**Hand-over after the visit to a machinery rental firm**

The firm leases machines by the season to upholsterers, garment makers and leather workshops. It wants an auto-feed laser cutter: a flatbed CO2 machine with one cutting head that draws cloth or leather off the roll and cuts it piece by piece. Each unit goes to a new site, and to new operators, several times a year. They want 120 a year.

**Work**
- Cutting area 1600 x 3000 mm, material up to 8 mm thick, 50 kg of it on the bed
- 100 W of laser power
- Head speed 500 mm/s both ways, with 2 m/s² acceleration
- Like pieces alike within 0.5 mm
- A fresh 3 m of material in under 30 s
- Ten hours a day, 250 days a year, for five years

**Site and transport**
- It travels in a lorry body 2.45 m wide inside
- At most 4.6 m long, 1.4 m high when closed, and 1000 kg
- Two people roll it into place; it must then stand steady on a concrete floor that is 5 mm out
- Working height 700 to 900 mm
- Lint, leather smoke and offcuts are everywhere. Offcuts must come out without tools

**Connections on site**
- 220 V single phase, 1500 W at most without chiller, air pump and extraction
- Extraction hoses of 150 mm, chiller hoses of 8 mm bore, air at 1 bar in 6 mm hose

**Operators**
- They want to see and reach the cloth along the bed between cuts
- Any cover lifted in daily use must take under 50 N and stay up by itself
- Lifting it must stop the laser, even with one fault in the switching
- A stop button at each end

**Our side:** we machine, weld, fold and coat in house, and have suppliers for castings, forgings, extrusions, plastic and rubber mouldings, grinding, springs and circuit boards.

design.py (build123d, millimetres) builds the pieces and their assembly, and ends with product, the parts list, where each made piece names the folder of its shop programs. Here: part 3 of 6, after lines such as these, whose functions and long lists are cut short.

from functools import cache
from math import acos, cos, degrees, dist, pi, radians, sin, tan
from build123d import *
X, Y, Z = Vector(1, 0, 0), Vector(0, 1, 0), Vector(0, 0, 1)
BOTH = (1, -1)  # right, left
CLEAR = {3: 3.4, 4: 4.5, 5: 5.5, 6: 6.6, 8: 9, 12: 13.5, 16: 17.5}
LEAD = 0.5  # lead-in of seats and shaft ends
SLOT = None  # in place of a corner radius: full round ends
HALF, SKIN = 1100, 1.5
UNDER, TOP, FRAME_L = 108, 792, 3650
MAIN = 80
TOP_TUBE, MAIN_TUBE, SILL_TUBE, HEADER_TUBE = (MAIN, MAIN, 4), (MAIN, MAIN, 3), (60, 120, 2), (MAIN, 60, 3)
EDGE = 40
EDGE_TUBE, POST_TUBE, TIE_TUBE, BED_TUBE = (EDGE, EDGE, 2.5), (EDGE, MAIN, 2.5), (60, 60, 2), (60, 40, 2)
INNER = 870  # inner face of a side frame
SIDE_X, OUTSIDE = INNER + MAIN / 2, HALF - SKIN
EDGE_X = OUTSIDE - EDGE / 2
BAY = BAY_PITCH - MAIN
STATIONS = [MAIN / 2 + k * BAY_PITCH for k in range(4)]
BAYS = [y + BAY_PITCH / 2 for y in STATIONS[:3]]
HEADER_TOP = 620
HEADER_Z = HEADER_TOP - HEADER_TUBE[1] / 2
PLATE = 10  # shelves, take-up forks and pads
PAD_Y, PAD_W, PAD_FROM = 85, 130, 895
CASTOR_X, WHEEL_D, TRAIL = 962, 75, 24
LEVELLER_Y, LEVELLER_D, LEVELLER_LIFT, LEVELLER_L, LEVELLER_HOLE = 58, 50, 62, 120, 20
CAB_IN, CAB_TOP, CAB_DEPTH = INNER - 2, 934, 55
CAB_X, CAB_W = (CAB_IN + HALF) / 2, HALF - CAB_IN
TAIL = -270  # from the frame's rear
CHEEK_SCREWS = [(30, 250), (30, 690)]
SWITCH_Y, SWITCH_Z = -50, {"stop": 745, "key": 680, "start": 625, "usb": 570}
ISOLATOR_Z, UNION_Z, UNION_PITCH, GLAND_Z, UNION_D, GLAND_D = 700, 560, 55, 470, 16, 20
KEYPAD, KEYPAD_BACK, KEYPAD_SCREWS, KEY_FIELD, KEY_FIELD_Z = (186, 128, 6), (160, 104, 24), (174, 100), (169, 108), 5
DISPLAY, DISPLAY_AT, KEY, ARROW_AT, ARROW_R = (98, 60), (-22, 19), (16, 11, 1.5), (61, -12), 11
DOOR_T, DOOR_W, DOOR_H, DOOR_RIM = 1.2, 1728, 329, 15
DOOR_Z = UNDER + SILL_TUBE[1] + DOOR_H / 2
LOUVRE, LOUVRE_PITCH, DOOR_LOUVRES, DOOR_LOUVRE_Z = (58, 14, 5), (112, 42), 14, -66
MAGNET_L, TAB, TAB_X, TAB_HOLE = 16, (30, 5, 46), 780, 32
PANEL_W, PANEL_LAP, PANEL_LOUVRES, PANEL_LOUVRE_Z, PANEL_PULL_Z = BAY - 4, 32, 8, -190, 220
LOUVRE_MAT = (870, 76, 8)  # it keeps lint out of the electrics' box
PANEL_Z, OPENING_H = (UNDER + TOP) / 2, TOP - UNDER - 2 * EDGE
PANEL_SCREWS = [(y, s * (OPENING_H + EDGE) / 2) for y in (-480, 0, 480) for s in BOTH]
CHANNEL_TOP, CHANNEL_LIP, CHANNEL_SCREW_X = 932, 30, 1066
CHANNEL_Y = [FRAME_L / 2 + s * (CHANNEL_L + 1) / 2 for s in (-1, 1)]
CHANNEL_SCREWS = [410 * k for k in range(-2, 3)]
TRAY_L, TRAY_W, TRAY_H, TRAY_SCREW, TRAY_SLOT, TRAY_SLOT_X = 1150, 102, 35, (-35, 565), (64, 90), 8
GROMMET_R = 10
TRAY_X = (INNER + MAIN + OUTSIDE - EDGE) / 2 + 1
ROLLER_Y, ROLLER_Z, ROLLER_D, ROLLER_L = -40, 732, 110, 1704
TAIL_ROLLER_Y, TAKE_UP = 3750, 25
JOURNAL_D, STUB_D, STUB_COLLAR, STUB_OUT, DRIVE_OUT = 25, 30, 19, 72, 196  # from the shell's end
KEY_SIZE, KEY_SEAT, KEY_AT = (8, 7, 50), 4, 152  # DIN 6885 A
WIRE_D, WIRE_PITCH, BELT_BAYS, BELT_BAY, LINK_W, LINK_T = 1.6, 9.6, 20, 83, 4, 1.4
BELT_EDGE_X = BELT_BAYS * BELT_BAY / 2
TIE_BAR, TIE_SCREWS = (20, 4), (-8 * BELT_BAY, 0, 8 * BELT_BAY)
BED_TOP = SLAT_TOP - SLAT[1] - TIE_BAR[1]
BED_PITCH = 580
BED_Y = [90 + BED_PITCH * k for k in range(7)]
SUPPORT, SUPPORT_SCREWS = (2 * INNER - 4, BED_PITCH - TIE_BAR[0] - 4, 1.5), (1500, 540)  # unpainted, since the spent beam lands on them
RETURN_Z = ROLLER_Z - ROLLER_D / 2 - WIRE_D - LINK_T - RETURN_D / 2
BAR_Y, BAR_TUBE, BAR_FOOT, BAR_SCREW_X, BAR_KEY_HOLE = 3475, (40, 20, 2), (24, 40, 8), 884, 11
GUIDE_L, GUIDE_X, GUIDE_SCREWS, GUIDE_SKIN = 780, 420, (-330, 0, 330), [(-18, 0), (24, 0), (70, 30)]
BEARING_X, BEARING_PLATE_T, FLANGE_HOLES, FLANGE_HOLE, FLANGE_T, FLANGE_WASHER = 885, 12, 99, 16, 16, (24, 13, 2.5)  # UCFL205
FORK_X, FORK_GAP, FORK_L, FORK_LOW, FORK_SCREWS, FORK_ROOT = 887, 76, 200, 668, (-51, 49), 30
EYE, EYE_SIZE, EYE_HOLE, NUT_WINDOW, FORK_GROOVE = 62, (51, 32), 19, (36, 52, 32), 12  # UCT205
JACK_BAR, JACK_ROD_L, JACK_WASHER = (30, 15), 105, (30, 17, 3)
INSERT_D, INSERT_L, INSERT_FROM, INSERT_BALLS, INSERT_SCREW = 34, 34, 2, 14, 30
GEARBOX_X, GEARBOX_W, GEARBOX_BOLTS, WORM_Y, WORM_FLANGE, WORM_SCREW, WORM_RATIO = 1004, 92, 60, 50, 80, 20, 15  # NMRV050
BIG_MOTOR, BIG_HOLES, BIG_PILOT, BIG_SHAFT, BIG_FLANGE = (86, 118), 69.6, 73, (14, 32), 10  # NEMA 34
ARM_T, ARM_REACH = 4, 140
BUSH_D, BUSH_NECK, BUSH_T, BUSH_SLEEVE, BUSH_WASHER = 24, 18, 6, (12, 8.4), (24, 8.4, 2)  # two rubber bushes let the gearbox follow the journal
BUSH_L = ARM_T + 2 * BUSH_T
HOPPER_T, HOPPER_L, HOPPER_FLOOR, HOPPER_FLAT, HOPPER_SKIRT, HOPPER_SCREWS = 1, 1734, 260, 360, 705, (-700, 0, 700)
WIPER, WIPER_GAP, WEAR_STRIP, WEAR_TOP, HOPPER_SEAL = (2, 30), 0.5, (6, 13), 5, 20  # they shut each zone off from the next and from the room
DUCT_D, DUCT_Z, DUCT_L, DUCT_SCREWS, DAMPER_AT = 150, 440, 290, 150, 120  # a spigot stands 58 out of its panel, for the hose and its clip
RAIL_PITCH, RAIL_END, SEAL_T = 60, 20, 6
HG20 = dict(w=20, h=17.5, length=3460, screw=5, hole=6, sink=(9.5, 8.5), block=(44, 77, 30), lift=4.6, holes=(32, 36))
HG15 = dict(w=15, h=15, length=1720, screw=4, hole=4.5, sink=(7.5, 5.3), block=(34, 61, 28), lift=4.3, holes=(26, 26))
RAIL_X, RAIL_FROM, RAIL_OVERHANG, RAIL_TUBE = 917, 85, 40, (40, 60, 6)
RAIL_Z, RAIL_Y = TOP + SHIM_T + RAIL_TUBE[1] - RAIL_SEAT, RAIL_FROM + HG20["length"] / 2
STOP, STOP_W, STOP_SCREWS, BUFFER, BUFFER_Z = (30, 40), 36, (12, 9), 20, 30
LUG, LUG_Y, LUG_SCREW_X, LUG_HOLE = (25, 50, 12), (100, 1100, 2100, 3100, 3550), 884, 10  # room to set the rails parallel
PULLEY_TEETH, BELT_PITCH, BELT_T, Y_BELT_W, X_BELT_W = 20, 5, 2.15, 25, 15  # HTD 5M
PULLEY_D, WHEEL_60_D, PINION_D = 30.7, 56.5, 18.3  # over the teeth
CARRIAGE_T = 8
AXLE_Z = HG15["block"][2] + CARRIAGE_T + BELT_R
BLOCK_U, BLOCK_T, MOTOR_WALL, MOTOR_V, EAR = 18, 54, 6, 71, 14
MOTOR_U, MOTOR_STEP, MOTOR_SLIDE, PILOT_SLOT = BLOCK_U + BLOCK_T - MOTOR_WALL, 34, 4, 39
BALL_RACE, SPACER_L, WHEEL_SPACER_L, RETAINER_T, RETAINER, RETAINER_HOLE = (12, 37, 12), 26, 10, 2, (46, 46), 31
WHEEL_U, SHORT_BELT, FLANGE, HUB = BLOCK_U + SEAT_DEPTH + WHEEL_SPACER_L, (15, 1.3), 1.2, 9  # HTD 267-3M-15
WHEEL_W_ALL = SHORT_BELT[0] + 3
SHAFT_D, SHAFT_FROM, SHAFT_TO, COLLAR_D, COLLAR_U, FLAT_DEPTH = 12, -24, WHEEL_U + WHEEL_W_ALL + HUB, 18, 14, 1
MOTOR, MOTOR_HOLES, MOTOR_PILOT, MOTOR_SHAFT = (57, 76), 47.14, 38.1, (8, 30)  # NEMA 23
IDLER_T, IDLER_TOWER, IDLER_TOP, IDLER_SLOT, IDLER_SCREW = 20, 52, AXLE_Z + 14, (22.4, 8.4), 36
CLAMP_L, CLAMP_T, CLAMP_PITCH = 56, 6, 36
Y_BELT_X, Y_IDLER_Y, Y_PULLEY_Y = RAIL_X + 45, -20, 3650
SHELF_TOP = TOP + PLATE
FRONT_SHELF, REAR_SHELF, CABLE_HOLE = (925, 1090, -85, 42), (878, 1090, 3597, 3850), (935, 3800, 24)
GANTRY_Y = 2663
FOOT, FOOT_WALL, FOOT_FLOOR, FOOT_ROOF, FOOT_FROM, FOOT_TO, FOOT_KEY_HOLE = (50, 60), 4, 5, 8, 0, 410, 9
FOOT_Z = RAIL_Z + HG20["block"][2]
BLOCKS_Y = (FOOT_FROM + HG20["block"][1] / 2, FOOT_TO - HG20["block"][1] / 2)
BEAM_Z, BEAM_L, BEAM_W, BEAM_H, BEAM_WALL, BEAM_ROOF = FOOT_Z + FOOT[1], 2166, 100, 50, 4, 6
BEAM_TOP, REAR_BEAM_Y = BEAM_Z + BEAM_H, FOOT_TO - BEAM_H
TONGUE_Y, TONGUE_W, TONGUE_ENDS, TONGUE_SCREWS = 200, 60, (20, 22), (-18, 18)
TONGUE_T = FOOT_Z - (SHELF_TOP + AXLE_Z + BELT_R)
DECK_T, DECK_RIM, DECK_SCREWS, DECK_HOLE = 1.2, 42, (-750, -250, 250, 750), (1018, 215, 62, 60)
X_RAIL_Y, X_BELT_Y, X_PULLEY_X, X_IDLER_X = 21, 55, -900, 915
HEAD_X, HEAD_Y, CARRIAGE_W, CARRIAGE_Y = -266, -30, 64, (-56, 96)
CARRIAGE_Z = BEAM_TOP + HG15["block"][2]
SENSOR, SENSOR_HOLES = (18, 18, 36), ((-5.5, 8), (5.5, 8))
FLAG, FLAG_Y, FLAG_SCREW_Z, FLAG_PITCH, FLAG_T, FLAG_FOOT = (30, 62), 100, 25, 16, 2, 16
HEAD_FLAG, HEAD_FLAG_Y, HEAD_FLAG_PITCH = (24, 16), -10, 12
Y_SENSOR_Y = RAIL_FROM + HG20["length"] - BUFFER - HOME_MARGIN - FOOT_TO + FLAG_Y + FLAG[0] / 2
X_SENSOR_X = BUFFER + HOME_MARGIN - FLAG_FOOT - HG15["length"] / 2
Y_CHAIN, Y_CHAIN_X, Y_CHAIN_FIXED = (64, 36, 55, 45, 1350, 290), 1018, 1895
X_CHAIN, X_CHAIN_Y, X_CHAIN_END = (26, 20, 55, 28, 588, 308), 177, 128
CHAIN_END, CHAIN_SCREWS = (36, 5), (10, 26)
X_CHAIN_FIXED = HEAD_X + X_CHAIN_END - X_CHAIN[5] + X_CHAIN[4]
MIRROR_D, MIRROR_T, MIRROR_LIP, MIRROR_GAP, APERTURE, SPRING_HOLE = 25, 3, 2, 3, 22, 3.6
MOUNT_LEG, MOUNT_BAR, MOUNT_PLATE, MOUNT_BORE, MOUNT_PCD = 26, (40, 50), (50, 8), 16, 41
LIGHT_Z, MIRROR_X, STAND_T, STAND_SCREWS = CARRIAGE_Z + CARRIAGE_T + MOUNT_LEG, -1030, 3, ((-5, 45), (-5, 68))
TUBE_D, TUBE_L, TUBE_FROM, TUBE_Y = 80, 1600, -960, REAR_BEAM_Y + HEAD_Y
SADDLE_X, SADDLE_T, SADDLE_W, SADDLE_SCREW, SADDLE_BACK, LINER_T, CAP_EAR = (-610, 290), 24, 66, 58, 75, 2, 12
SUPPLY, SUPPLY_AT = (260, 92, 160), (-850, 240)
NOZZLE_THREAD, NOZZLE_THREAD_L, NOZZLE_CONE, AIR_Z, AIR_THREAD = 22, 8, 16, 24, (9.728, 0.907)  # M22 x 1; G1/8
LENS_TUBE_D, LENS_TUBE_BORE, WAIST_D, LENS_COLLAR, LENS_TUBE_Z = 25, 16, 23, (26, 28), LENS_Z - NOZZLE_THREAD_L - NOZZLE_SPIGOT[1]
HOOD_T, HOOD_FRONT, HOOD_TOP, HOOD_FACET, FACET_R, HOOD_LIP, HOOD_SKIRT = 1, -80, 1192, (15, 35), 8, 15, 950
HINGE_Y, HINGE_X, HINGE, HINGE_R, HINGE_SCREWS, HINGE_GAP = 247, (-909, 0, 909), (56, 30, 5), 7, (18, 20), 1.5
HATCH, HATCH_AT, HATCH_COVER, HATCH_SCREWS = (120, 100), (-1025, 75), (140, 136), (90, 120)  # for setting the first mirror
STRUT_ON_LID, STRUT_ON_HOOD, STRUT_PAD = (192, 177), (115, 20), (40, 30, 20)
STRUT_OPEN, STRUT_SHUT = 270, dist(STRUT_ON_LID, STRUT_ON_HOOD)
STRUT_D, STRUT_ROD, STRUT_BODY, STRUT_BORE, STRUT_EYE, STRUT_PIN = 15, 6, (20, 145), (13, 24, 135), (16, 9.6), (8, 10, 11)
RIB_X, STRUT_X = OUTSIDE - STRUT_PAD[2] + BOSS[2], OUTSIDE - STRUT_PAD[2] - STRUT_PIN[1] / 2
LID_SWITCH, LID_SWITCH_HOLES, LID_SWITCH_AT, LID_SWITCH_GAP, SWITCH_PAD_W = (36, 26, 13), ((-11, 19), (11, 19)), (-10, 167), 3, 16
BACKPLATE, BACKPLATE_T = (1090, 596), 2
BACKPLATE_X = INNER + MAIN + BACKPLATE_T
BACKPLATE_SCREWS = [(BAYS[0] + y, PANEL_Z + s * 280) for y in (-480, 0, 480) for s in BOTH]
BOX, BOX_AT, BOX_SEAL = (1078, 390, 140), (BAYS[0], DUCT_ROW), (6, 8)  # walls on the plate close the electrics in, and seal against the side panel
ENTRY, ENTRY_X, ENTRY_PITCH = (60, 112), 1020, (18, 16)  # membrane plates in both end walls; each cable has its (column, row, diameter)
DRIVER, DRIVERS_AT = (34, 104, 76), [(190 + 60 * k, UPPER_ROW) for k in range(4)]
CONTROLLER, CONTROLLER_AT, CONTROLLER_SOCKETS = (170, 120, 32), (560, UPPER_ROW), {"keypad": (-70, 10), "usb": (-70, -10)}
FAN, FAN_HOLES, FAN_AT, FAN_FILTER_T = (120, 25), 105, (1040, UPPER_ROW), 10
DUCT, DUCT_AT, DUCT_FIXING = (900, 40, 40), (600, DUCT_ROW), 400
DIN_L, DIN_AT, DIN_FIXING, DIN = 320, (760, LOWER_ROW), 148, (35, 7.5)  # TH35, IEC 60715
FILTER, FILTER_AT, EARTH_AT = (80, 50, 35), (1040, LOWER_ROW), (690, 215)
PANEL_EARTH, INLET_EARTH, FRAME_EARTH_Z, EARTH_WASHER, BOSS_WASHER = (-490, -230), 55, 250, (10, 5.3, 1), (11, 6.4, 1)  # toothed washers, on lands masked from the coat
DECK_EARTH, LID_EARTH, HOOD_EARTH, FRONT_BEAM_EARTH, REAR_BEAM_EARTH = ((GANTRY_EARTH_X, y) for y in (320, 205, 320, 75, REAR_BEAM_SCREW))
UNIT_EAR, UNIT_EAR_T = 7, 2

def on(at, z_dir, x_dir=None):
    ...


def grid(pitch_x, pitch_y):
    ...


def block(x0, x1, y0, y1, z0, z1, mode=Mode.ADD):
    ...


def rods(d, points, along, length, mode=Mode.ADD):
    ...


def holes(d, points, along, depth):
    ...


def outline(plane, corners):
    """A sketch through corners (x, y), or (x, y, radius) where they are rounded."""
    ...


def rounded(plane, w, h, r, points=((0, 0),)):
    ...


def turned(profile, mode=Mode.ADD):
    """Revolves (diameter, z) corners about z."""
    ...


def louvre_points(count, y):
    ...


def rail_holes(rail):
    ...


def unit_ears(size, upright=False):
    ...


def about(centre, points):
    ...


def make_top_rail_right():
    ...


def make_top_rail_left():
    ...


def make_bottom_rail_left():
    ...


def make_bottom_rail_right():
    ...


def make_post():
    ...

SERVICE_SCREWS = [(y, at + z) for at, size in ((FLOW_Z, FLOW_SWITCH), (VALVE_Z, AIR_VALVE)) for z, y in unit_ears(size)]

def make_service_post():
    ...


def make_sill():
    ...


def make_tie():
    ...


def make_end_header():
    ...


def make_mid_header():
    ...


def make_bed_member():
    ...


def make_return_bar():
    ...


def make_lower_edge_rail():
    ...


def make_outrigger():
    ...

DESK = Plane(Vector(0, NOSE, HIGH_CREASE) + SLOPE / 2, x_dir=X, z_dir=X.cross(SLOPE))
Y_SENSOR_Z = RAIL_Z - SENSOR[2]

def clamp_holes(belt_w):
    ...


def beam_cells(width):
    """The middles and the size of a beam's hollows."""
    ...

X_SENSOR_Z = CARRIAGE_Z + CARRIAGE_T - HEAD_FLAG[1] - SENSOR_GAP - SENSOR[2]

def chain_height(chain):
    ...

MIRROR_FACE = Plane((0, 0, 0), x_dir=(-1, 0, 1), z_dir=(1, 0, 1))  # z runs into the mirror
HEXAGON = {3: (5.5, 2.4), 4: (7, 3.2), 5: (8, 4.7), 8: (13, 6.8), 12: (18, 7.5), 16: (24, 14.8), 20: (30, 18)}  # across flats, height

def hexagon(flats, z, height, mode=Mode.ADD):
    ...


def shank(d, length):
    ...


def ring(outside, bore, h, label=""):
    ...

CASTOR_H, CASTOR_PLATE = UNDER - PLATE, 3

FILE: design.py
def make_wear_strip():
    """Its origin lies on the sheet's edge that it grips."""
    w, h = WEAR_STRIP
    with BuildPart() as strip:
        extrude(rounded(Plane.YZ, w, h, 2.5, [(0, WEAR_TOP - h / 2)]), HOPPER_L / 2 - 2, both=True)
        block(-HOPPER_L / 2, HOPPER_L / 2, -HOPPER_T / 2, HOPPER_T / 2, -h, 0, Mode.SUBTRACT)
    return strip.part


def make_hopper_seal():
    with BuildPart() as seal:
        block(0, HOPPER_SEAL, -BAY / 2, BAY / 2, -HOPPER_SEAL, 0)
    return seal.part


def link_row(inside):
    """A row of the belt's links, as a plain band."""
    with BuildPart() as row:
        with BuildSketch(Plane.YZ):
            SlotCenterToCenter(TAIL_ROLLER_Y - ROLLER_Y, ROLLER_D + 2 * (WIRE_D + LINK_T))
            SlotCenterToCenter(TAIL_ROLLER_Y - ROLLER_Y, inside, mode=Mode.SUBTRACT)
        extrude(amount=LINK_W / 2, both=True)
    return row.part


def make_belt_edge():
    return link_row(ROLLER_D)


def make_wire_belt():
    """Cross wires from edge to edge, linked in rows."""
    span, r, width, row = TAIL_ROLLER_Y - ROLLER_Y, (ROLLER_D + WIRE_D) / 2, 2 * BELT_EDGE_X, link_row(ROLLER_D + 2 * WIRE_D)
    with BuildPart() as wire:
        rods(WIRE_D, [((LINK_W - width) / 2, 0, 0)], X, width - LINK_W)
    half = span + pi * r
    count = round(half / WIRE_PITCH)
    run = [(s - span / 2, r) if s < span else (span / 2 + r * sin((s - span) / r), r * cos((s - span) / r)) for s in (k * half / count for k in range(count))]
    wires = [Pos(0, s * y, s * z) * wire.solid() for s in BOTH for y, z in run]
    return Compound(wires + [Pos(k * BELT_BAY - width / 2, 0, 0) * row.solid() for k in range(1, BELT_BAYS)])


def make_flange_bearing():
    with BuildPart() as housing:
        extrude(outline(Plane.XY, [(FLANGE_HOLES / 2 + 27, 0, 15), (0, 40, 34), (-FLANGE_HOLES / 2 - 27, 0, 15), (0, -40, 34)]), FLANGE_T, dir=Z)
        rods(64, [(0, 0, 0)], Z, 25)
        holes(INSERT_D + 0.1, [(0, 0, 0)], Z, 25)
        holes(FLANGE_HOLE, [(s * FLANGE_HOLES / 2, 0, 0) for s in BOTH], Z, FLANGE_T)
    return housing.part


def make_bearing_insert():
    with BuildPart() as insert:
        add(ring(INSERT_D, JOURNAL_D, INSERT_L))
        holes(6, [(0, 0, INSERT_SCREW)], X, INSERT_D)
    return insert.part


def make_take_up_bearing():
    """A plain hole leads through its eye to a window that takes the rod's nut."""
    (h, w), (near, far, window) = EYE_SIZE, NUT_WINDOW
    with BuildPart() as housing:
        extrude(rounded(Plane.XY, h, 89, 4), 12, both=True)
        rods(70, [(0, 0, -12)], Z, 24)
        extrude(outline(Plane.XY, [(22, -h / 2), (EYE, -h / 2, 6), (EYE, h / 2, 6), (22, h / 2)]), w / 2, both=True)
        holes(INSERT_D + 0.1, [(0, 0, -w / 2)], Z, w)
        for s in BOTH:
            block(-h, h, s * FORK_GAP / 2, s * 45, -FORK_GROOVE / 2, FORK_GROOVE / 2, Mode.SUBTRACT)
        block(near, far, -window / 2, window / 2, -w, w, Mode.SUBTRACT)
        holes(EYE_HOLE, [(EYE, 0, 0)], -X, EYE - far)
    return housing.part


def make_arm_bush():
    with BuildPart() as bush:
        turned([(BUSH_SLEEVE[0], 0), (BUSH_NECK, 0), (BUSH_NECK, ARM_T / 2), (BUSH_D, ARM_T / 2), (BUSH_D, BUSH_L / 2), (BUSH_SLEEVE[0], BUSH_L / 2)])
    return bush.part


def make_gearbox():
    w = GEARBOX_W / 2
    with BuildPart() as case:
        extrude(rounded(Plane.YZ, 104, 104, 16), w - 10, both=True)
        extrude(rounded(Plane.YZ, 76, 76, 8), w, both=True)
        rods(58, [(0, -WORM_Y, -WORM_FLANGE)], Z, WORM_FLANGE + 52)
        extrude(rounded(Plane.XY.offset(-WORM_FLANGE), BIG_MOTOR[0], BIG_MOTOR[0], 6, [(0, -WORM_Y)]), 14, dir=Z)
        holes(40.1, [(-w, 0, 0)], X, 2 * w)
        holes(80, [(-12, 0, 0)], X, 24)
        holes(25.1, [(0, -WORM_Y, -WORM_FLANGE)], Z, WORM_FLANGE + 42)
        holes(BIG_PILOT + 0.1, [(0, -WORM_Y, -WORM_FLANGE)], Z, 3)
        holes(6, [(x, y - WORM_Y, -WORM_FLANGE) for x, y in grid(BIG_HOLES, BIG_HOLES)], Z, 14)
        holes(8, [(-w, y, z) for y, z in grid(GEARBOX_BOLTS, GEARBOX_BOLTS)], X, 12)
        holes(6, [(0, -WORM_Y, WORM_SCREW - WORM_FLANGE)], -X, w)
    return case.part


def make_worm_wheel():
    with BuildPart() as wheel:
        rods(40, [(-GEARBOX_W / 2, 0, 0)], X, GEARBOX_W)
        rods(78, [(-11, 0, 0)], X, 22)
        holes(JOURNAL_D, [(-GEARBOX_W / 2, 0, 0)], X, GEARBOX_W)
        block(-GEARBOX_W / 2, GEARBOX_W / 2, -KEY_SIZE[0] / 2 - 0.01, KEY_SIZE[0] / 2 + 0.01, 0, 15.8, Mode.SUBTRACT)
    return wheel.part


def make_worm():
    """Its origin is the motor's face."""
    d, deep = BIG_SHAFT
    with BuildPart() as worm:
        turned([(d + 0.02, 4), (25, 4), (25, WORM_FLANGE - 26), (21, WORM_FLANGE - 26), (21, WORM_FLANGE + 26), (25, WORM_FLANGE + 26), (25, WORM_FLANGE + 41), (0, WORM_FLANGE + 41), (0, deep + 2), (d + 0.02, deep + 2)])
        block(0, 9.3, -2.51, 2.51, 4, deep + 2, Mode.SUBTRACT)
        holes(4, [(0, 0, WORM_SCREW)], -X, 25)
    return worm.part


def stepper(size, pitch, pilot, shaft, flange, hole):
    w, length = size
    with BuildPart() as motor:
        extrude(rounded(Plane.XY, w, w, 4), length, dir=-Z)
        extrude(rounded(Plane.XY.offset(-flange), 2 * (w - pitch) + 4, 2 * (w - pitch) + 4, 5, grid(w, w)), length, dir=-Z, mode=Mode.SUBTRACT)
        rods(pilot, [(0, 0, 0)], Z, 1.6)
        holes(hole, grid(pitch, pitch), -Z, flange)
        holes(shaft[0] + 0.1, [(0, 0, 2)], -Z, length - 2)
        holes(w / 2 + 1, [(0, 0, -14)], -Z, length - 28)
        block(-8, 8, -5, 5, -length, -length - 8)  # keyed socket for the leads
    return motor.part


def rotor(size, shaft):
    w, length = size
    turned([(0, shaft[1]), (shaft[0] - 1, shaft[1]), (shaft[0], shaft[1] - LEAD), (shaft[0], -14.5), (w / 2, -14.5), (w / 2, 14.5 - length), (shaft[0], 14.5 - length), (shaft[0], 5 - length), (0, 5 - length)])


def make_axis_motor():
    return stepper(MOTOR, MOTOR_HOLES, MOTOR_PILOT, MOTOR_SHAFT, 5, 4)


def make_axis_rotor():
    with BuildPart() as piece:
        rotor(MOTOR, MOTOR_SHAFT)
        block(MOTOR_SHAFT[0] / 2 - 0.5, 5, -5, 5, 4, MOTOR_SHAFT[1], Mode.SUBTRACT)
    return piece.part


def make_feed_motor():
    return stepper(BIG_MOTOR, BIG_HOLES, BIG_PILOT, BIG_SHAFT, BIG_FLANGE, CLEAR[6])


def make_feed_rotor():
    with BuildPart() as piece:
        rotor(BIG_MOTOR, BIG_SHAFT)
        block(0, 9, -2.5, 2.5, 5, BIG_SHAFT[1] - 2)
    return piece.part


def make_damper():
    """Its flange lies on z = 0; x is up."""
    r = DUCT_D / 2
    with BuildPart() as body:
        extrude(rounded(Plane.XY, DUCT_SCREWS + 24, DUCT_SCREWS + 24, 10), 2, dir=Z)
        rods(DUCT_D, [(0, 0, 0)], Z, DUCT_L)
        block(r - 6, r + 46, -30, 30, DAMPER_AT - 40, DAMPER_AT + 40)
        rods(16, [(2 - r, 0, DAMPER_AT)], -X, 8)
        holes(DUCT_D - 2, [(0, 0, 0)], Z, DUCT_L)
        holes(8.1, [(-r - 4, 0, DAMPER_AT)], X, DUCT_D + 24)
        holes(CLEAR[5], grid(DUCT_SCREWS, DUCT_SCREWS), Z, 2)
    return body.part


def make_damper_blade():
    with BuildPart() as blade:
        rods(DUCT_D - 2.6, [(0, -0.5, DAMPER_AT)], Y, 1)
        rods(8, [(-DUCT_D / 2 - 3.9, 0, DAMPER_AT)], X, DUCT_D + 23.8)
    return blade.part


# ---------------------------------------------------------------- bought rails, pulleys, belts and chains

def rail_section(rail, play=0.0):
    w, h = rail["w"] / 2 + play, rail["h"]
    half = [(w, 0), (w, 0.25 * h - play), (w - 2.5, 0.4 * h - play), (w - 2.5, 0.6 * h), (w, 0.75 * h), (w, h - 1 + play), (w - 1, h + play)]
    return outline(Plane.XZ, half + [(-x, z) for x, z in half[::-1]])


def make_rail(rail):
    with BuildPart() as piece:
        extrude(rail_section(rail), rail["length"] / 2, both=True)
        places = [(0, y, rail["h"]) for y in rail_holes(rail)]
        holes(rail["sink"][0], places, -Z, rail["sink"][1])
        holes(rail["hole"], places, -Z, rail["h"])
    return piece.part


def make_rail_block(rail):
    w, length, h = rail["block"]
    with BuildPart() as piece:
        block(-w / 2, w / 2, SEAL_T - length / 2, length / 2 - SEAL_T, rail["lift"], h)
        extrude(rail_section(rail, 0.05), length, both=True, mode=Mode.SUBTRACT)
        holes(rail["screw"], [(x, y, h) for x, y in grid(*rail["holes"])], -Z, rail["screw"] + 1)
    return piece.part


def make_block_seal(rail):
    w, length, h = rail["block"]
    with BuildPart() as piece:
        block(0.5 - w / 2, w / 2 - 0.5, -SEAL_T / 2, SEAL_T / 2, rail["lift"], h - 0.5)
        extrude(rail_section(rail, 0.05), length, both=True, mode=Mode.SUBTRACT)
    return piece.part


def make_buffer():
    with BuildPart() as buffer:
        turned(shank(6, 6) + [(BUFFER, 0), (BUFFER, BUFFER - 2), (BUFFER - 4, BUFFER), (0, BUFFER)])
    return buffer.part


def toothed(d, teeth, width, groove):
    with BuildSketch() as section:
        Circle(d / 2)
        with PolarLocations(d / 2 - groove / 5, teeth):
            Circle(groove / 2, mode=Mode.SUBTRACT)
    extrude(section.sketch, width)
    rods(d + 4.5, [(0, 0, 0), (0, 0, width - FLANGE)], Z, FLANGE)


def pulley(d, teeth, belt_w, groove, bore, hub, screw):
    width = belt_w + 3
    with BuildPart() as piece:
        toothed(d, teeth, width, groove)
        rods(hub, [(0, 0, width)], Z, HUB)
        holes(bore, [(0, 0, 0)], Z, width + HUB)
        holes(screw, [(0, 0, width + HUB / 2)], X, hub)
    return piece.part


def make_drive_pulley(belt_w):
    return pulley(PULLEY_D, PULLEY_TEETH, belt_w, 3.2, SHAFT_D, 26, 5)


def make_reduction_wheel():
    return pulley(WHEEL_60_D, 3 * PULLEY_TEETH, SHORT_BELT[0], 1.9, SHAFT_D, 26, 5)


def make_pinion():
    return pulley(PINION_D, PULLEY_TEETH, SHORT_BELT[0], 1.9, MOTOR_SHAFT[0] + 0.02, 18, 3)


def make_idler(belt_w):
    with BuildPart() as piece:
        toothed(PULLEY_D, PULLEY_TEETH, belt_w + 3, 3.2)
        holes(14.1, [(0, 0, 0)], Z, belt_w + 3)
    return piece.part


def make_idler_sleeve(belt_w):
    w = belt_w / 2 + 1.6
    with BuildPart() as sleeve:
        turned([(8.1, -belt_w / 2 - 3.5), (17, -belt_w / 2 - 3.5), (17, -w), (14, -w), (14, w), (17, w), (17, BLOCK_U), (8.1, BLOCK_U)])
    return sleeve.part


def loop(span, r0, r1):
    """What a belt encloses that runs round two wheels."""
    a = acos((r0 - r1) / span)
    with BuildSketch() as sketch:
        with BuildLine():
            near = ThreePointArc((r0 * cos(a), r0 * sin(a)), (-r0, 0), (r0 * cos(a), -r0 * sin(a)))
            far = ThreePointArc((span + r1 * cos(a), r1 * sin(a)), (span + r1, 0), (span + r1 * cos(a), -r1 * sin(a)))
            Line(near @ 0, far @ 0)
            Line(near @ 1, far @ 1)
        make_face()
    return sketch.sketch


def make_belt(span, d0, d1, width, t):
    """Its back lies on the wheels' tips. The teeth are left off, and a long belt, whose two ends meet in its clamp, is drawn closed."""
    with BuildPart() as belt:
        extrude(loop(span, d0 / 2 + t, d1 / 2 + t), width / 2, both=True)
        extrude(loop(span, d0 / 2, d1 / 2), width / 2, both=True, mode=Mode.SUBTRACT)
    return belt.part


def make_belt_clamp(belt_w, hole):
    with BuildPart() as clamp:
        block(-CLAMP_L / 2, CLAMP_L / 2, -belt_w / 2 - 8, belt_w / 2 + 8, 0, CLAMP_T)
        holes(3.2, [(k * BELT_PITCH, -belt_w / 2 - 1, 0.5) for k in range(-5, 6)], Y, belt_w + 2)
        holes(hole, clamp_holes(belt_w), Z, CLAMP_T)
    return clamp.part


@cache
def whole_chain(chain):
    w, h, r, pitch, lower, upper = chain
    top, wall, (end, t) = chain_height(chain), w / 13, CHAIN_END
    bend = [pi * k / round(pi * r / pitch) for k in range(round(pi * r / pitch) + 1)]
    links = [Pos(lower - k * pitch, h / 2) for k in range(1, int((lower - end) / pitch))]
    links += [Pos(lower + r * sin(a), top / 2 - r * cos(a)) * Rot(0, 0, a * 180 / pi) for a in bend]
    links += [Pos(lower - k * pitch, top - h / 2) for k in range(1, int((upper - end) / pitch))]
    with BuildPart() as piece:
        with BuildSketch(Plane.XZ):
            add(outline(Plane.XY, [(0, 0), (lower + top / 2, 0, top / 2 - 0.1), (lower + top / 2, top, top / 2 - 0.1), (lower - upper, top), (lower - upper, top - h),
                                   (lower + top / 2 - h, top - h, top / 2 - h - 0.1), (lower + top / 2 - h, h, top / 2 - h - 0.1), (0, h)]))
            with Locations(*links):
                Circle(h / 7, mode=Mode.SUBTRACT)
        extrude(amount=w / 2, both=True)
        block(-1, lower + top, wall - w / 2, w / 2 - wall, -1, top + 1, Mode.SUBTRACT)
        with BuildSketch(Plane.XZ):
            with Locations(*links):
                with Locations((0, h / 2 - 2.2), (0, 2.2 - h / 2)):
                    Rectangle(pitch / 2.5, 2.5)
        extrude(amount=w / 2 - 1, both=True)
        block(0, end, -w / 2, w / 2, 0, t)
        block(lower - upper, lower - upper + end, -w / 2, w / 2, top - t, top)
        holes(4, [(x, 0, 0) for x in CHAIN_SCREWS] + [(lower - upper + x, 0, top - t) for x in CHAIN_SCREWS], Z, t)
    return piece.part


def make_chain(chain, keep):
    with BuildPart() as piece:
        add(whole_chain(chain))
        split(bisect_by=Plane.XY.offset(chain[1] + (0.3 if keep == Keep.TOP else 0.1)), keep=keep)
    return max(piece.solids(), key=lambda solid: solid.volume)


def make_beam_cap(width):
    middles, (w, h) = beam_cells(width)
    with BuildPart() as cap:
        extrude(rounded(Plane.XY, width, BEAM_H, 1, [(0, BEAM_H / 2)]), 2, dir=Z)
        for size, mode in (((w, h, 1), Mode.ADD), ((w - 4, h - 4, 1), Mode.SUBTRACT)):
            extrude(rounded(Plane.XY, *size, about((-width / 2, 0), middles)), 8, dir=-Z, mode=mode)
    return cap.part


def make_grommet(w, h, r, t):
    with BuildPart() as grommet:
        extrude(rounded(Plane.XY.offset(-1), w + 2, h + 2, r + 1), t + 2, dir=Z)
        extrude(rounded(Plane.XY, w + 4, h + 4, r + 2), t, dir=Z, mode=Mode.SUBTRACT)
        extrude(rounded(Plane.XY, w, h, r), t, dir=Z)
        extrude(rounded(Plane.XY, w - 3, h - 3, r - 2), t + 2, both=True, mode=Mode.SUBTRACT)
    return grommet.part


def make_cable_bush():
    d = CABLE_HOLE[2]
    with BuildPart() as bush:
        turned([(d - 3, -PLATE), (d, -PLATE), (d, 0), (d + 4, 0), (d + 4, 2), (d - 3, 2)])
    return bush.part

def make_hinge_leaf(side):
    """Its origin lies on the pin; side 1 is fixed and carries the pin."""
    w, reach, t = HINGE
    with BuildPart() as leaf:
        extrude(rounded(Plane.XY.offset(-HINGE_R), w, reach - 1, 3, [(0, side * (reach + 1) / 2)]), t, dir=Z)
        holes(2 * HINGE_R + 0.6, [(-w / 2, 0, 0)], X, w)
        for x0, x1 in [(-w / 2, -12.2), (12.2, w / 2)] if side > 0 else [(-12, 12)]:
            rods(2 * HINGE_R, [(x0, 0, 0)], X, x1 - x0)
            block(x0, x1, 2 * side, 9 * side, -HINGE_R, t - HINGE_R)
        rods(6 if side > 0 else 6.05, [(-w / 2, 0, 0)], X, w, Mode.ADD if side > 0 else Mode.SUBTRACT)
        holes(CLEAR[4], [(s * HINGE_SCREWS[0], side * HINGE_SCREWS[1], -HINGE_R) for s in BOTH], Z, t)
    return leaf.part


def strut_eye(z, toward):
    d, w = STRUT_EYE
    rods(d, [(-w / 2, 0, z)], X, w)
    rods(d / 2, [(0, 0, z)], toward, STRUT_BODY[0])
    holes(STRUT_PIN[0] + 0.1, [(-w / 2, 0, z)], X, w)


def make_gas_strut():
    """Along z from the eye on the lid; x is the pins' axis."""
    (start, end), (bore, low, high) = STRUT_BODY, STRUT_BORE
    with BuildPart() as cylinder:
        turned([(0, start), (STRUT_D, start), (STRUT_D, end), (STRUT_ROD + 0.1, end), (STRUT_ROD + 0.1, high), (bore, high), (bore, low), (0, low)])
        strut_eye(0, Z)
    return cylinder.part


def make_strut_rod():
    piston = STRUT_BORE[2] - STRUT_OPEN + STRUT_SHUT
    with BuildPart() as rod:
        rods(STRUT_BORE[0] - 0.1, [(0, 0, piston)], -Z, 8)
        rods(STRUT_ROD, [(0, 0, piston)], Z, STRUT_SHUT - STRUT_BODY[0] - piston)
        strut_eye(STRUT_SHUT, -Z)
    return rod.part


# ---------------------------------------------------------------- bought optics and electrics

TUBE_NECK, NIPPLES, ELECTRODES = 60, (18, TUBE_L - 18), (40, TUBE_L - 40)
NECK_D, PIN_TOP, BOOT = 38, 38, (14, 30)


def make_laser_tube():
    """Along z from its output mirror; x is up. Gas jacket, water jacket and discharge bore."""
    with BuildPart() as tube:
        turned([(0, 0), (NECK_D, 0), (NECK_D, TUBE_NECK - 12), (TUBE_D, TUBE_NECK), (TUBE_D, TUBE_L - TUBE_NECK), (NECK_D, TUBE_L - TUBE_NECK + 12), (NECK_D, TUBE_L), (0, TUBE_L)])
        for outside, inside in ((TUBE_D - 4.5, 34), (30, 14)):
            turned([(inside, TUBE_NECK + 5), (outside, TUBE_NECK + 5), (outside, TUBE_L - TUBE_NECK - 5), (inside, TUBE_L - TUBE_NECK - 5)], Mode.SUBTRACT)
        holes(10, [(0, 0, 4)], Z, TUBE_L - 8)
        rods(9, [(PIN_TOP, 0, z) for z in NIPPLES], -X, 22)
        rods(2, [(PIN_TOP, 0, z) for z in ELECTRODES], -X, 22)
    return tube.part


def make_electrode_boot():
    """It stands on the tube's neck, and covers a pin and the end of its lead."""
    (d, h), pin = BOOT, PIN_TOP - NECK_D / 2
    with BuildPart() as boot:
        turned([(2, 0), (d, 0), (d, pin + 3), (9, h), (6, h), (6, pin), (2, pin)])
    return boot.part


def make_disc(d, t):
    with BuildPart() as disc:
        rods(d, [(0, 0, 0)], Z, t)
    return disc.part


ELBOW_X, ELBOW_H = 26, 22


def make_air_elbow():
    """Along z from the nozzle's axis; x is up."""
    with BuildPart() as elbow:
        rods(AIR_THREAD[0], [(0, 0, 7.5)], Z, 6)
        hexagon(12, LENS_TUBE_D / 2, 5)
        rods(10, [(0, 0, 17)], Z, ELBOW_X - 17)
        rods(12, [(-6, 0, ELBOW_X)], X, ELBOW_H + 6)
        holes(4, [(0, 0, 7.5)], Z, ELBOW_X - 7.5)
        holes(6.1, [(-3, 0, ELBOW_X)], X, ELBOW_H + 3)
    return elbow.part


def make_sensor():
    w, d, h = SENSOR
    with BuildPart() as sensor:
        extrude(rounded(Plane.XY, w, d, 1), h, dir=Z)
        holes(3.2, [(x, -d / 2, z) for x, z in SENSOR_HOLES], Y, d)
    return sensor.part


def make_lid_switch():
    """The switch and its coded magnet have the same case; y = 0 is the face toward the other."""
    length, w, h = LID_SWITCH
    with BuildPart() as case:
        extrude(rounded(Plane.XY, length, w, 2, [(0, w / 2)]), h, dir=Z)
        holes(CLEAR[4], LID_SWITCH_HOLES, Z, h)
    return case.part


def make_box_seal():
    """It grips the walls' edge, and is drawn as the side panel squeezes it."""
    (length, w, h), (wide, grip), t = BOX, BOX_SEAL, DOOR_T
    with BuildPart() as seal:
        for outer, inner, r, top, mode in ((wide - t, -wide - t, wide, OUTSIDE - BACKPLATE_X, Mode.ADD), (0, -2 * t, 0.1, h, Mode.SUBTRACT)):
            with BuildSketch(Plane.XY.offset(h - grip)):
                RectangleRounded(length + outer, w + outer, r)
                RectangleRounded(length + inner, w + inner, t, mode=Mode.SUBTRACT)
            extrude(amount=top - h + grip, mode=mode)
    return seal.part


def entry_hole(column, row, d):
    """A cable's x and z from the middle of its entry plate, and its diameter."""
    return (column - 1) * ENTRY_PITCH[0], (row - 2.5) * ENTRY_PITCH[1], d


def make_cable_entry(cables):
    (w, h), t = ENTRY, DOOR_T / 2
    with BuildPart() as plate:
        extrude(rounded(Plane.XZ, w, h, GROMMET_R), t, both=True)
        for s in BOTH:
            extrude(rounded(Plane.XZ.offset(s * t), w + 3, h + 3, GROMMET_R + 1.5), 3, dir=-s * Y)
        for x, z, d in (entry_hole(*place) for place in cables.values()):
            holes(d, [(x, -t - 3, z)], Y, 2 * t + 6)
    return plate.part


def cased(size, upright=False):
    """A unit's case on z = 0, with an ear at each end."""
    length, w, h = size
    extrude(rounded(Plane.XY, length, w, 2), h, dir=Z)
    extrude(rounded(Plane.XY, *((20, w + 4 * UNIT_EAR) if upright else (length + 4 * UNIT_EAR, 20)), 3), UNIT_EAR_T, dir=Z)
    holes(CLEAR[4], unit_ears(size, upright), Z, UNIT_EAR_T)


def terminals(x, y, z, count, along):
    """A row of screw terminals at 5.08 pitch."""
    half = count * 2.54
    block(*((x - half, x + half, y - 5, y + 5) if along == X else (x - 5, x + 5, y - half, y + half)), z, z + 10)
    holes(3, [Vector(x, y, z + 10) + along * (k * 5.08 + 2.54 - half) for k in range(count)], -Z, 3)


def vents(x0, count, length, z):
    extrude(rounded(Plane.XY.offset(z), 4, length, SLOT, [(x0 + 9 * k, 0) for k in range(count)]), 3, dir=-Z, mode=Mode.SUBTRACT)


def make_driver():
    w, length, h = DRIVER
    with BuildPart() as driver:
        cased(DRIVER, True)
        for z in range(10, h - 8, 10):
            block(-w / 2, 8 - w / 2, -length / 2, length / 2, z, z + 6, Mode.SUBTRACT)
        for s in BOTH:
            terminals(6, s * 28, h, 6, Y)
    return driver.part


def make_controller():
    length, w, h = CONTROLLER
    with BuildPart() as controller:
        cased(CONTROLLER)
        for s in BOTH:
            block(-length / 2, length / 2, s * (w / 2 - 16), s * w / 2, h - 12, h, Mode.SUBTRACT)
            for k in range(4):
                terminals(38 * k - 57, s * (w / 2 - 8), h - 12, 6, X)
        extrude(rounded(Plane.XY.offset(h), 16, 10, 1, CONTROLLER_SOCKETS.values()), 4, dir=Z)
    return controller.part


def make_supply(size):
    length, w, h = size
    with BuildPart() as supply:
        cased(size)
        block(length / 2 - 18, length / 2, -w / 2, w / 2, h - 14, h, Mode.SUBTRACT)
        terminals(length / 2 - 9, 0, h - 14, 9, Y)
        vents(16 - length / 2, int((length - 45) / 9), w - 30, h)
    return supply.part


def make_cased_unit(size, nipples=0):
    with BuildPart() as unit:
        cased(size)
        for s in BOTH:
            rods(nipples or 6, [(0, s * size[1] / 2, size[2] / 2)], s * Y, 14)
    return unit.part


def make_fan():
    w, h = FAN
    with BuildPart() as fan:
        extrude(rounded(Plane.XY, w, w, 6), h, dir=Z)
        holes(w - 5, [(0, 0, 0)], Z, h)
        holes(CLEAR[4], grid(FAN_HOLES, FAN_HOLES), Z, h)
        rods(42, [(0, 0, 2)], Z, h - 2)
        with Locations(*[Rot(0, 0, 360 * k / 7) * Pos(37, 0, 11) * Rot(55, 0, 0) for k in range(7)]):
            Box(36, 1.2, 26)
        for d in range(54, w - 8, 14):  # finger guard
            turned([(d, h - 2), (d + 3, h - 2), (d + 3, h), (d, h)])
        block(-w / 2, w / 2, -1.5, 1.5, h - 2, h)
        block(-1.5, 1.5, -w / 2, w / 2, h - 2, h)
    return fan.part


def make_fan_filter():
    """A grille that holds a felt mat; the mat is left off."""
    with BuildPart() as grille:
        extrude(rounded(Plane.XY, FAN[0], FAN[0], 6), FAN_FILTER_T, dir=Z)
        holes(FAN[0] - 5, [(0, 0, 0)], Z, FAN_FILTER_T - 2)
        with GridLocations(24, 24, 4, 4):
            Box(22, 22, 2 * FAN_FILTER_T, mode=Mode.SUBTRACT)
        holes(CLEAR[4], grid(FAN_HOLES, FAN_HOLES), Z, FAN_FILTER_T)
    return grille.part


def make_louvre_mat():
    """It lies on the side panel's inside, with a pocket round each louvre."""
    length, w, t = LOUVRE_MAT
    with BuildPart() as mat:
        block(-length / 2, length / 2, -w / 2, w / 2, 0, t)
        extrude(rounded(Plane.XY, LOUVRE[0] + 4, LOUVRE[1] + 4, 2, louvre_points(PANEL_LOUVRES, 0)), LOUVRE[2] + 0.5, dir=Z, mode=Mode.SUBTRACT)
    return mat.part


def make_wire_duct():
    length, w, h = DUCT
    with BuildPart() as duct:
        block(-length / 2, length / 2, -w / 2, w / 2, 0, h)
        block(-length / 2, length / 2, 2 - w / 2, w / 2 - 2, UNIT_EAR_T, h, Mode.SUBTRACT)
        with Locations(*[(x, 0, h) for x in range(20 - length // 2, length // 2, 20)]):
            Box(10, w, 60, mode=Mode.SUBTRACT)
        holes(CLEAR[4], [(s * DUCT_FIXING, 0, 0) for s in BOTH], Z, UNIT_EAR_T)
    return duct.part


def make_din_rail():
    w, h = DIN[0] / 2, DIN[1]
    half = [(13.5, 0), (13.5, h - 1), (w, h - 1), (w, h), (12.5, h), (12.5, 1)]
    with BuildPart() as rail:
        extrude(outline(Plane.YZ, half + [(-y, z) for y, z in half[::-1]]), DIN_L / 2, both=True)
        holes(CLEAR[4], [(s * DIN_FIXING, 0, 0) for s in BOTH], Z, 1)
    return rail.part


def make_din_unit(width, length, h, poles):
    w, seat = DIN[0] / 2, DIN[1]
    half = [(w + 0.1, seat), (w + 0.1, seat - 1.05), (w - 0.6, seat - 1.05), (w + 0.6, 3), (w + 2, 3), (w + 2, seat), (length / 2, seat), (length / 2, 0.7 * h), (length / 4, 0.7 * h), (length / 4, h)]
    with BuildPart() as unit:
        extrude(outline(Plane.YZ, half + [(-y, z) for y, z in half[::-1]]), width / 2, both=True)
        holes(5, [((k + 0.5) * width / poles - width / 2, s * 3 * length / 8, 0.7 * h) for k in range(poles) for s in BOTH], -Z, 6)
    return unit.part


BARREL_D, BARREL_L, CONTACTS_L = 22, 16, 42


def make_panel_device(kind):
    """The panel's face is z = 0."""
    with BuildPart() as device:
        turned([(0, -CONTACTS_L), (20, -CONTACTS_L), (20, -BARREL_L), (BARREL_D, -BARREL_L), (BARREL_D, 0), (29, 0), (29, 6), (0, 6)])
        if kind == "stop":
            turned([(0, 6), (18, 6), (18, 14), (38, 16), (38, 22), (26, 27), (0, 28)])
        if kind == "start":
            rods(22, [(0, 0, 6)], Z, 4)
        if kind == "key":
            block(-1, 1, -9, 9, 6, 24)
        if kind == "usb":
            block(-6.2, 6.2, -2.5, 2.5, -6, 6, Mode.SUBTRACT)
        if kind == "isolator":
            extrude(rounded(Plane.XY, 56, 56, 6), 5, dir=Z)
            extrude(rounded(Plane.XY, 12, 46, SLOT), 24, dir=Z)
    return device.part


def make_bulkhead(thread, bore, nipple):
    with BuildPart() as union:
        turned([(bore, -30), (nipple, -30), (nipple, -14), (thread, -14), (thread, 0), (nipple, 0), (nipple, 22), (bore, 22)])
        hexagon(thread + 5, 0, 6)
        holes(bore, [(0, 0, 0)], Z, 6)
    return union.part


def make_keypad():
    w, h, t = KEYPAD
    with BuildPart() as keypad:
        extrude(rounded(Plane.XY, w, h, 9), t, dir=Z)
        fillet(keypad.edges().group_by(Axis.Z)[-1], 3)
        extrude(rounded(Plane.XY, *KEYPAD_BACK[:2], 3), KEYPAD_BACK[2], dir=-Z)
        extrude(rounded(Plane.XY.offset(KEY_FIELD_Z), *KEY_FIELD, 4), t, dir=Z, mode=Mode.SUBTRACT)
        extrude(rounded(Plane.XY.offset(KEY_FIELD_Z), *DISPLAY, 1, [DISPLAY_AT]), 1.5, dir=-Z, mode=Mode.SUBTRACT)
        holes(3, grid(*KEYPAD_SCREWS), Z, t - 1)
    return keypad.part


def make_pad(w, h, t):
    with BuildPart() as pad:
        extrude(rounded(Plane.XY, w, h, 1), t, dir=Z)
    return pad.part


def make_arrow_key():
    with BuildPart() as key:
        extrude(outline(Plane.XY, [(0.7, 0), (7.5, -6.8), (ARROW_R + 8, -4.5, 2), (ARROW_R + 8, 4.5, 2), (7.5, 6.8)]), KEY[2], dir=Z)
    return key.part


# ---------------------------------------------------------------- places

copies = {}  # name: [(placed solid, body)]


def put(name, piece, places, body="frame"):
    """The copies of a piece. body is one name, or one name for each equal share of the places."""
    bodies = [body] if isinstance(body, str) else body
    copies[name] = [(at * piece, bodies[k * len(bodies) // len(places)]) for k, at in enumerate(places)]
    return [solid for solid, _ in copies[name]]


def spots(frames, points, z=0.0, flip=False):
    """Places at those points of each frame, looking along its z, or against it."""
    return [f * Pos(p[0], p[1], z) * Rot(180 * flip, 0, 0) for f in frames for p in points]


def sided(x, y, z):
    return [Pos(x, y, z), Pos(-x, y, z) * Rot(0, 0, 180)]


def turned_over(x, y, z):
    return [Pos(x, y, z), Pos(-x, y, z) * Rot(0, 180, 0)]


ORIGIN = [(0, 0)]
ENDS = [Pos(0, 0, 0), Pos(0, FRAME_L, 0) * Rot(0, 0, 180)]  # front, rear
CASTORS = [Pos(s * CASTOR_X, y, CASTOR_H) for y in (PAD_Y, FRAME_L - PAD_Y) for s in BOTH]
LEVELLERS = [e * Pos(s * EDGE_X, LEVELLER_Y, 0) for e in ENDS for s in BOTH]
CORNERS = [e * Pos(s * CAB_X, 0, 0) for e in ENDS for s in BOTH]  # front right, front left, rear left, rear right
INNER_CHEEKS = [e * Pos(s * (CAB_IN + SKIN / 2), 0, 0) for e in ENDS for s in BOTH]
OUTER_CHEEKS = [e * Pos(s * (HALF - SKIN / 2), 0, 0) for e in ENDS for s in BOTH]
TABS = [e * Pos(s * TAB_X, DOOR_T + MAGNET_L, z) * Rot(0, turn, 0) for e in ENDS for s in BOTH for z, turn in ((UNDER + SILL_TUBE[1], 0), (HEADER_TOP - HEADER_TUBE[1], 180))]
DOORS = [e * on((0, 0, DOOR_Z), Y, -X) for e in ENDS]
PANELS = {s: [on((s * (OUTSIDE + DOOR_T), y, PANEL_Z), -s * X, -s * Y) for y in BAYS] for s in BOTH}
CHANNELS = [at for y in CHANNEL_Y for at in sided(HALF, y, TOP)]
TRAYS = [at for y in BAYS for at in sided(TRAY_X, y, HEADER_TOP)]
HOPPERS = [Pos(0, y, 0) for y in BAYS]
DAMPERS = [on((-HOPPER_L / 2 - DOOR_T, y, DUCT_Z), -X, Z) for y in BAYS]
BAFFLES = [e * Pos(0, MAIN, 0) for e in ENDS] + [Pos(0, y, 0) for y in STATIONS[1:3]]
DRAWERS = spots(HOPPERS, [(-DOOR_T, 0)], HOPPER_FLOOR + HOPPER_T)
SUPPORTS = [Pos(0, y + BED_PITCH / 2, BED_TOP) for y in BED_Y[:-1]]
ROLLERS = [on((0, y, ROLLER_Z), X, Z) for y in (ROLLER_Y, TAIL_ROLLER_Y)]
ROLLER_ENDS = [on((s * ROLLER_L / 2, y, ROLLER_Z), s * X, Z) for y in (ROLLER_Y, TAIL_ROLLER_Y) for s in BOTH]
ROLLER_BODIES = ["front roller", "rear roller"]
FLANGES = [on((s * BEARING_X, ROLLER_Y, ROLLER_Z), s * X, Z) for s in BOTH]
TAKE_UPS = [on((s * FORK_X, TAIL_ROLLER_Y, ROLLER_Z), s * X, Y) for s in BOTH]
INSERTS = [at * Pos(0, 0, INSERT_FROM) for at in FLANGES] + [on((s * (FORK_X - INSERT_BALLS), TAIL_ROLLER_Y, ROLLER_Z), s * X, -Z) for s in BOTH]
JACK_BARS = [Pos(s * FORK_X, FRAME_L + FORK_L, ROLLER_Z) for s in BOTH]
JACKS = [on((s * FORK_X, TAIL_ROLLER_Y, ROLLER_Z), Y, Z) for s in BOTH]
WINDOW_NUT, JACK_FACE = NUT_WINDOW[1] - HEXAGON[16][1], FRAME_L + FORK_L + JACK_BAR[1] - TAIL_ROLLER_Y
GEARBOX = Pos(-GEARBOX_X, ROLLER_Y, ROLLER_Z)
FEED_MOTOR = GEARBOX * Pos(0, -WORM_Y, -WORM_FLANGE)
TORQUE_ARM = GEARBOX * Pos(-GEARBOX_W / 2, 0, 0)
GUIDES = [Pos(s * GUIDE_X, BAR_Y, TOP + BAR_FOOT[2] + BAR_TUBE[1]) for s in BOTH]

GANTRY = Pos(0, GANTRY_Y, 0)
BEAMS = GANTRY * Pos(0, 0, BEAM_TOP)
FEET = [GANTRY * Pos(s * RAIL_X, 0, FOOT_Z) for s in BOTH]
Y_RAILS, X_RAIL = [Pos(s * RAIL_X, RAIL_Y, RAIL_Z) for s in BOTH], BEAMS * Pos(0, X_RAIL_Y, 0) * Rot(0, 0, -90)
Y_BLOCKS, X_BLOCK = [GANTRY * Pos(s * RAIL_X, y, RAIL_Z) for s in BOTH for y in BLOCKS_Y], X_RAIL * Pos(0, HEAD_X, 0)
STOPS = [at * Pos(0, s * rail["length"] / 2, 0) * Rot(0, 0, s * 90) for at, rail in zip(Y_RAILS + [X_RAIL], (HG20, HG20, HG15)) for s in BOTH]
LUGS = [sided(LUG_SCREW_X, y, TOP)[k] for k in (0, 1) for y in LUG_Y]
FLAGS = [GANTRY * at for at in sided(RAIL_X - FOOT[0] / 2, FLAG_Y, FOOT_Z)]
TONGUES = [GANTRY * at for at in sided(RAIL_X, TONGUE_Y, FOOT_Z)]
Y_CLAMPS = [at * Pos(Y_BELT_X - RAIL_X, 0, -TONGUE_T) * Rot(0, 0, 90) for at in TONGUES]
CARRIAGE = GANTRY * Pos(HEAD_X, 0, CARRIAGE_Z)
X_CLAMP = CARRIAGE * Pos(0, X_BELT_Y, CARRIAGE_T + BELT_T)
HEAD = GANTRY * Pos(HEAD_X, HEAD_Y, 0)

# The three belt drives: Y right, Y left and X, each as (pulley's middle, idler's middle, u, v)
AXLES = [(Vector(s * Y_BELT_X, Y_PULLEY_Y, SHELF_TOP + AXLE_Z), Vector(s * Y_BELT_X, Y_IDLER_Y, SHELF_TOP + AXLE_Z), s * X, Y) for s in BOTH]
AXLES += [(Vector(X_PULLEY_X, GANTRY_Y + X_BELT_Y, BEAM_TOP + AXLE_Z), Vector(X_IDLER_X, GANTRY_Y + X_BELT_Y, BEAM_TOP + AXLE_Z), Y, -X)]
DRIVES = ["right", "left", "cross"]
CARRIERS, SHAFT_BODIES, ROTOR_BODIES, IDLER_BODIES = ["frame", "frame", "gantry"], *([f"{d} {part}" for d in DRIVES] for part in ("shaft", "rotor", "idler"))
SHAFTS = [on(at, u, Z) for at, _, u, v in AXLES]
MOTORS = [on(at + v * MOTOR_V + u * MOTOR_U, u, Z) for at, _, u, v in AXLES]
PLANES = [on(at, u, v) for at, _, u, v in AXLES]
IDLERS = [on(at, u, Z) for _, at, u, v in AXLES]
IDLER_BLOCKS = [on(at + u * (BLOCK_U + IDLER_T / 2), v.cross(Z), v) for _, at, u, v in AXLES]
BELT_WIDTHS = (Y_BELT_W, Y_BELT_W, X_BELT_W)
PULLEYS = [at * Pos(0, 0, w / 2 + 1.5) * Rot(180, 0, 0) for at, w in zip(SHAFTS, BELT_WIDTHS)]
WHEELS = spots(SHAFTS, ORIGIN, WHEEL_U)
PINIONS = spots(MOTORS, ORIGIN, WHEEL_U + WHEEL_W_ALL - MOTOR_U, True)
BEARINGS = [at * Pos(0, 0, BLOCK_U + k * (BALL_RACE[2] + SPACER_L)) for at in SHAFTS for k in (1, 0)]


def radial(hubs, z, top):
    return [at * on((top, 0, z), X) for at in hubs]


STANDS = [GANTRY * Pos(MIRROR_X, y, LIGHT_Z) for y in (TUBE_Y, HEAD_Y)]
MOUNTS = [STANDS[0] * on((0, 0, 0), -X, Y), STANDS[1] * on((0, 0, 0), -X, -Y), HEAD * Pos(0, 0, LIGHT_Z)]
MIRRORS, MOUNT_BODIES = [at * MIRROR_FACE.location for at in MOUNTS], ["gantry", "gantry", "head"]
MIRROR_BACK = MOUNT_PLATE[1] - MIRROR_LIP
SADDLES = [GANTRY * on((x, TUBE_Y, LIGHT_Z), X, Y) for x in SADDLE_X]
BRACKETS = [GANTRY * Pos(x + SADDLE_T / 2, TUBE_Y, LIGHT_Z) for x in SADDLE_X]
LASER_SUPPLY = GANTRY * Pos(*SUPPLY_AT, BEAM_Z + DECK_T)
HINGES = [GANTRY * Pos(x, HINGE_Y, HOOD_TOP + HINGE_R) for x in HINGE_X]
HATCH_FACE = BEAMS * on((HATCH_AT[0], FOOT_TO + HOOD_T, HATCH_AT[1]), Y, X)


def hood_sides(x, place, x_dir=Y):
    """At both ends of the hood, looking inward."""
    return [BEAMS * on((s * x, *place), -s * X, s * x_dir) for s in BOTH]


LID_PINS, HOOD_PINS = (hood_sides(OUTSIDE - STRUT_PAD[2], place) for place in (STRUT_ON_LID, STRUT_ON_HOOD))
STRUT_WAY = (Vector(0, *STRUT_ON_HOOD) - Vector(0, *STRUT_ON_LID)).normalized()
STRUTS = [BEAMS * on((s * STRUT_X, *STRUT_ON_LID), STRUT_WAY, X) for s in BOTH]
STRUT_BODIES, ROD_BODIES = ["right strut", "left strut"], ["right strut rod", "left strut rod"]
LID_SWITCHES, LID_MAGNETS = (spots(hood_sides(RIB_X, LID_SWITCH_AT, way), [(0, LID_SWITCH_GAP / 2)]) for way in (Y, -Y))
Y_CHAIN_AT, X_CHAIN_AT = on((Y_CHAIN_X, Y_CHAIN_FIXED, HEADER_TOP + DOOR_T), Z, Y), GANTRY * on((X_CHAIN_FIXED, X_CHAIN_Y, BEAM_Z + DECK_T), Z, -X)
SENSORS = [at * Rot(0, 0, 90) for at in sided(RAIL_X - RAIL_TUBE[0] / 2 - SENSOR[1] / 2, Y_SENSOR_Y, Y_SENSOR_Z)] + [GANTRY * Pos(X_SENSOR_X, -SENSOR[1] / 2, X_SENSOR_Z) * Rot(0, 0, 180)]
ELECTRICS = on((BACKPLATE_X, 0, 0), X, Y)
BOX_MIDDLE = ELECTRICS * Pos(*BOX_AT)
ENTRIES = [Pos(ENTRY_X, BOX_AT[0] + s * (BOX[0] - DOOR_T) / 2, BOX_AT[1]) for s in BOTH]  # rear, front
SERVICES = on((INNER + MAIN, STATIONS[3], 0), X, Y)
KEYPAD_AT = CORNERS[0] * DESK.location
DEVICES = {kind: on((HALF, SWITCH_Y, z), X, Y) for kind, z in SWITCH_Z.items()}
DEVICES |= {kind: at * on((0, TAIL, ISOLATOR_Z), -Y, X) for kind, at in (("rear stop", CORNERS[2]), ("isolator", CORNERS[3]))}
UNIONS = [CORNERS[3] * on((k * UNION_PITCH, TAIL, UNION_Z), -Y, X) for k in (-1, 0, 1)]  # water in, water out, air
GLAND = CORNERS[3] * on((0, TAIL, GLAND_Z), -Y, X)
STAYS, HEAD_FLAG_AT = spots([BEAMS], [(x, 0) for x in HINGE_X]), CARRIAGE * Pos(-CARRIAGE_W / 2, HEAD_FLAG_Y, 0)

# Earth studs, each with its sheet's thickness: backplate, three side panels, inlet cabinet, deck, lid, hood back
EARTHS = [(ELECTRICS * Pos(*EARTH_AT, -BACKPLATE_T), BACKPLATE_T), *[(at, DOOR_T) for at in spots(PANELS[1], [PANEL_EARTH])], (CORNERS[3] * on((INLET_EARTH, TAIL, GLAND_Z), Y), SKIN),
          (GANTRY * Pos(*DECK_EARTH, BEAM_Z), DECK_T), *[(GANTRY * on((*at, HOOD_TOP), -Z), HOOD_T) for at in (LID_EARTH, HOOD_EARTH)]]
EARTH_BODIES = ["frame"] * 5 + ["gantry", "lid", "gantry"]
BEAM_EARTHS, FRAME_EARTH = spots([BEAMS], [FRONT_BEAM_EARTH, REAR_BEAM_EARTH]), spots([SERVICES], [(0, FRAME_EARTH_Z)])

# Where screws go into rivet nuts; z = 0 is the tube's face
SEATS = {
    "hopper": [on((x, y + s * BAY / 2, HEADER_Z), -s * Y) for y in BAYS for s in BOTH for x in HOPPER_SCREWS],
    "support": spots(SUPPORTS, grid(*SUPPORT_SCREWS)),
    "tie": [Pos(x, y, BED_TOP) for y in BED_Y for x in TIE_SCREWS],
    "torque arm": [on((-EDGE_X, 0, ROLLER_Z - ARM_REACH), -Y)],
    "bar": sided(BAR_SCREW_X, BAR_Y, TOP),
    "guide": spots(GUIDES, [(x, 0) for x in GUIDE_SCREWS]),
    "lug": LUGS,
    "tray": spots(TRAYS, [(TRAY_SCREW[0], s * TRAY_SCREW[1]) for s in BOTH]),
    "backplate": spots([ELECTRICS], BACKPLATE_SCREWS, -BACKPLATE_T),
    "service": spots([SERVICES], SERVICE_SCREWS),
    "cheek": [e * on((s * OUTSIDE, y, z), s * X) for e in ENDS for s in BOTH for y, z in CHEEK_SCREWS],
    "channel": spots(CHANNELS, [(CHANNEL_SCREW_X - HALF, y) for y in CHANNEL_SCREWS]),
    "panel": spots(PANELS[1] + PANELS[-1], PANEL_SCREWS, DOOR_T, True),
}


def seats(*names, above=0.0):
    return spots([at for name in names for at in SEATS[name]], ORIGIN, above)


if __name__ == "__main__":
    assembly = Compound(children=[
        *put("Top rail right", make_top_rail_right(), [Pos(SIDE_X, 0, TOP - MAIN / 2)]),  # Top rail right
        *put("Top rail left", make_top_rail_left(), [Pos(-SIDE_X, 0, TOP - MAIN / 2)]),  # Top rail left
        *put("Bottom rail right", make_bottom_rail_right(), [Pos(SIDE_X, 0, UNDER + MAIN / 2)]),  # Bottom rail right
        *put("Bottom rail left", make_bottom_rail_left(), [Pos(-SIDE_X, 0, UNDER + MAIN / 2)]),  # Bottom rail left
        *put("Post", make_post(), [Pos(s * SIDE_X, y, UNDER + MAIN) for s in BOTH for y in STATIONS if s < 0 or y < STATIONS[3]]),  # Post
        *put("Service post", make_service_post(), [Pos(SIDE_X, STATIONS[3], UNDER + MAIN)]),  # Service post
        *put("Sill", make_sill(), [e * Pos(0, SILL_TUBE[0] / 2, UNDER + SILL_TUBE[1] / 2) for e in ENDS]),  # Sill
        *put("Tie", make_tie(), [Pos(0, y, UNDER + MAIN / 2) for y in STATIONS[1:3]]),  # Tie
        *put("End header", make_end_header(), [e * Pos(0, MAIN / 2, HEADER_Z) for e in ENDS]),  # End header
        *put("Mid header", make_mid_header(), [Pos(0, y, HEADER_Z) for y in STATIONS[1:3]]),  # Mid header
        *put("Return bar", make_return_bar(), [Pos(0, y, RETURN_Z) for y in STATIONS[1:3]]),  # Return bar
        *put("Bed member", make_bed_member(), [Pos(0, y, BED_TOP - BED_TUBE[1] / 2) for y in BED_Y]),  # Bed member
        *put("Outrigger", make_outrigger(), [at for z in (UNDER + EDGE / 2, HEADER_TOP - EDGE / 2) for y in STATIONS for at in sided(INNER + MAIN, y, z)]),  # Outrigger
        *put("Lower edge rail", make_lower_edge_rail(), sided(EDGE_X, FRAME_L / 2, UNDER + EDGE / 2)),  # Lower edge rail
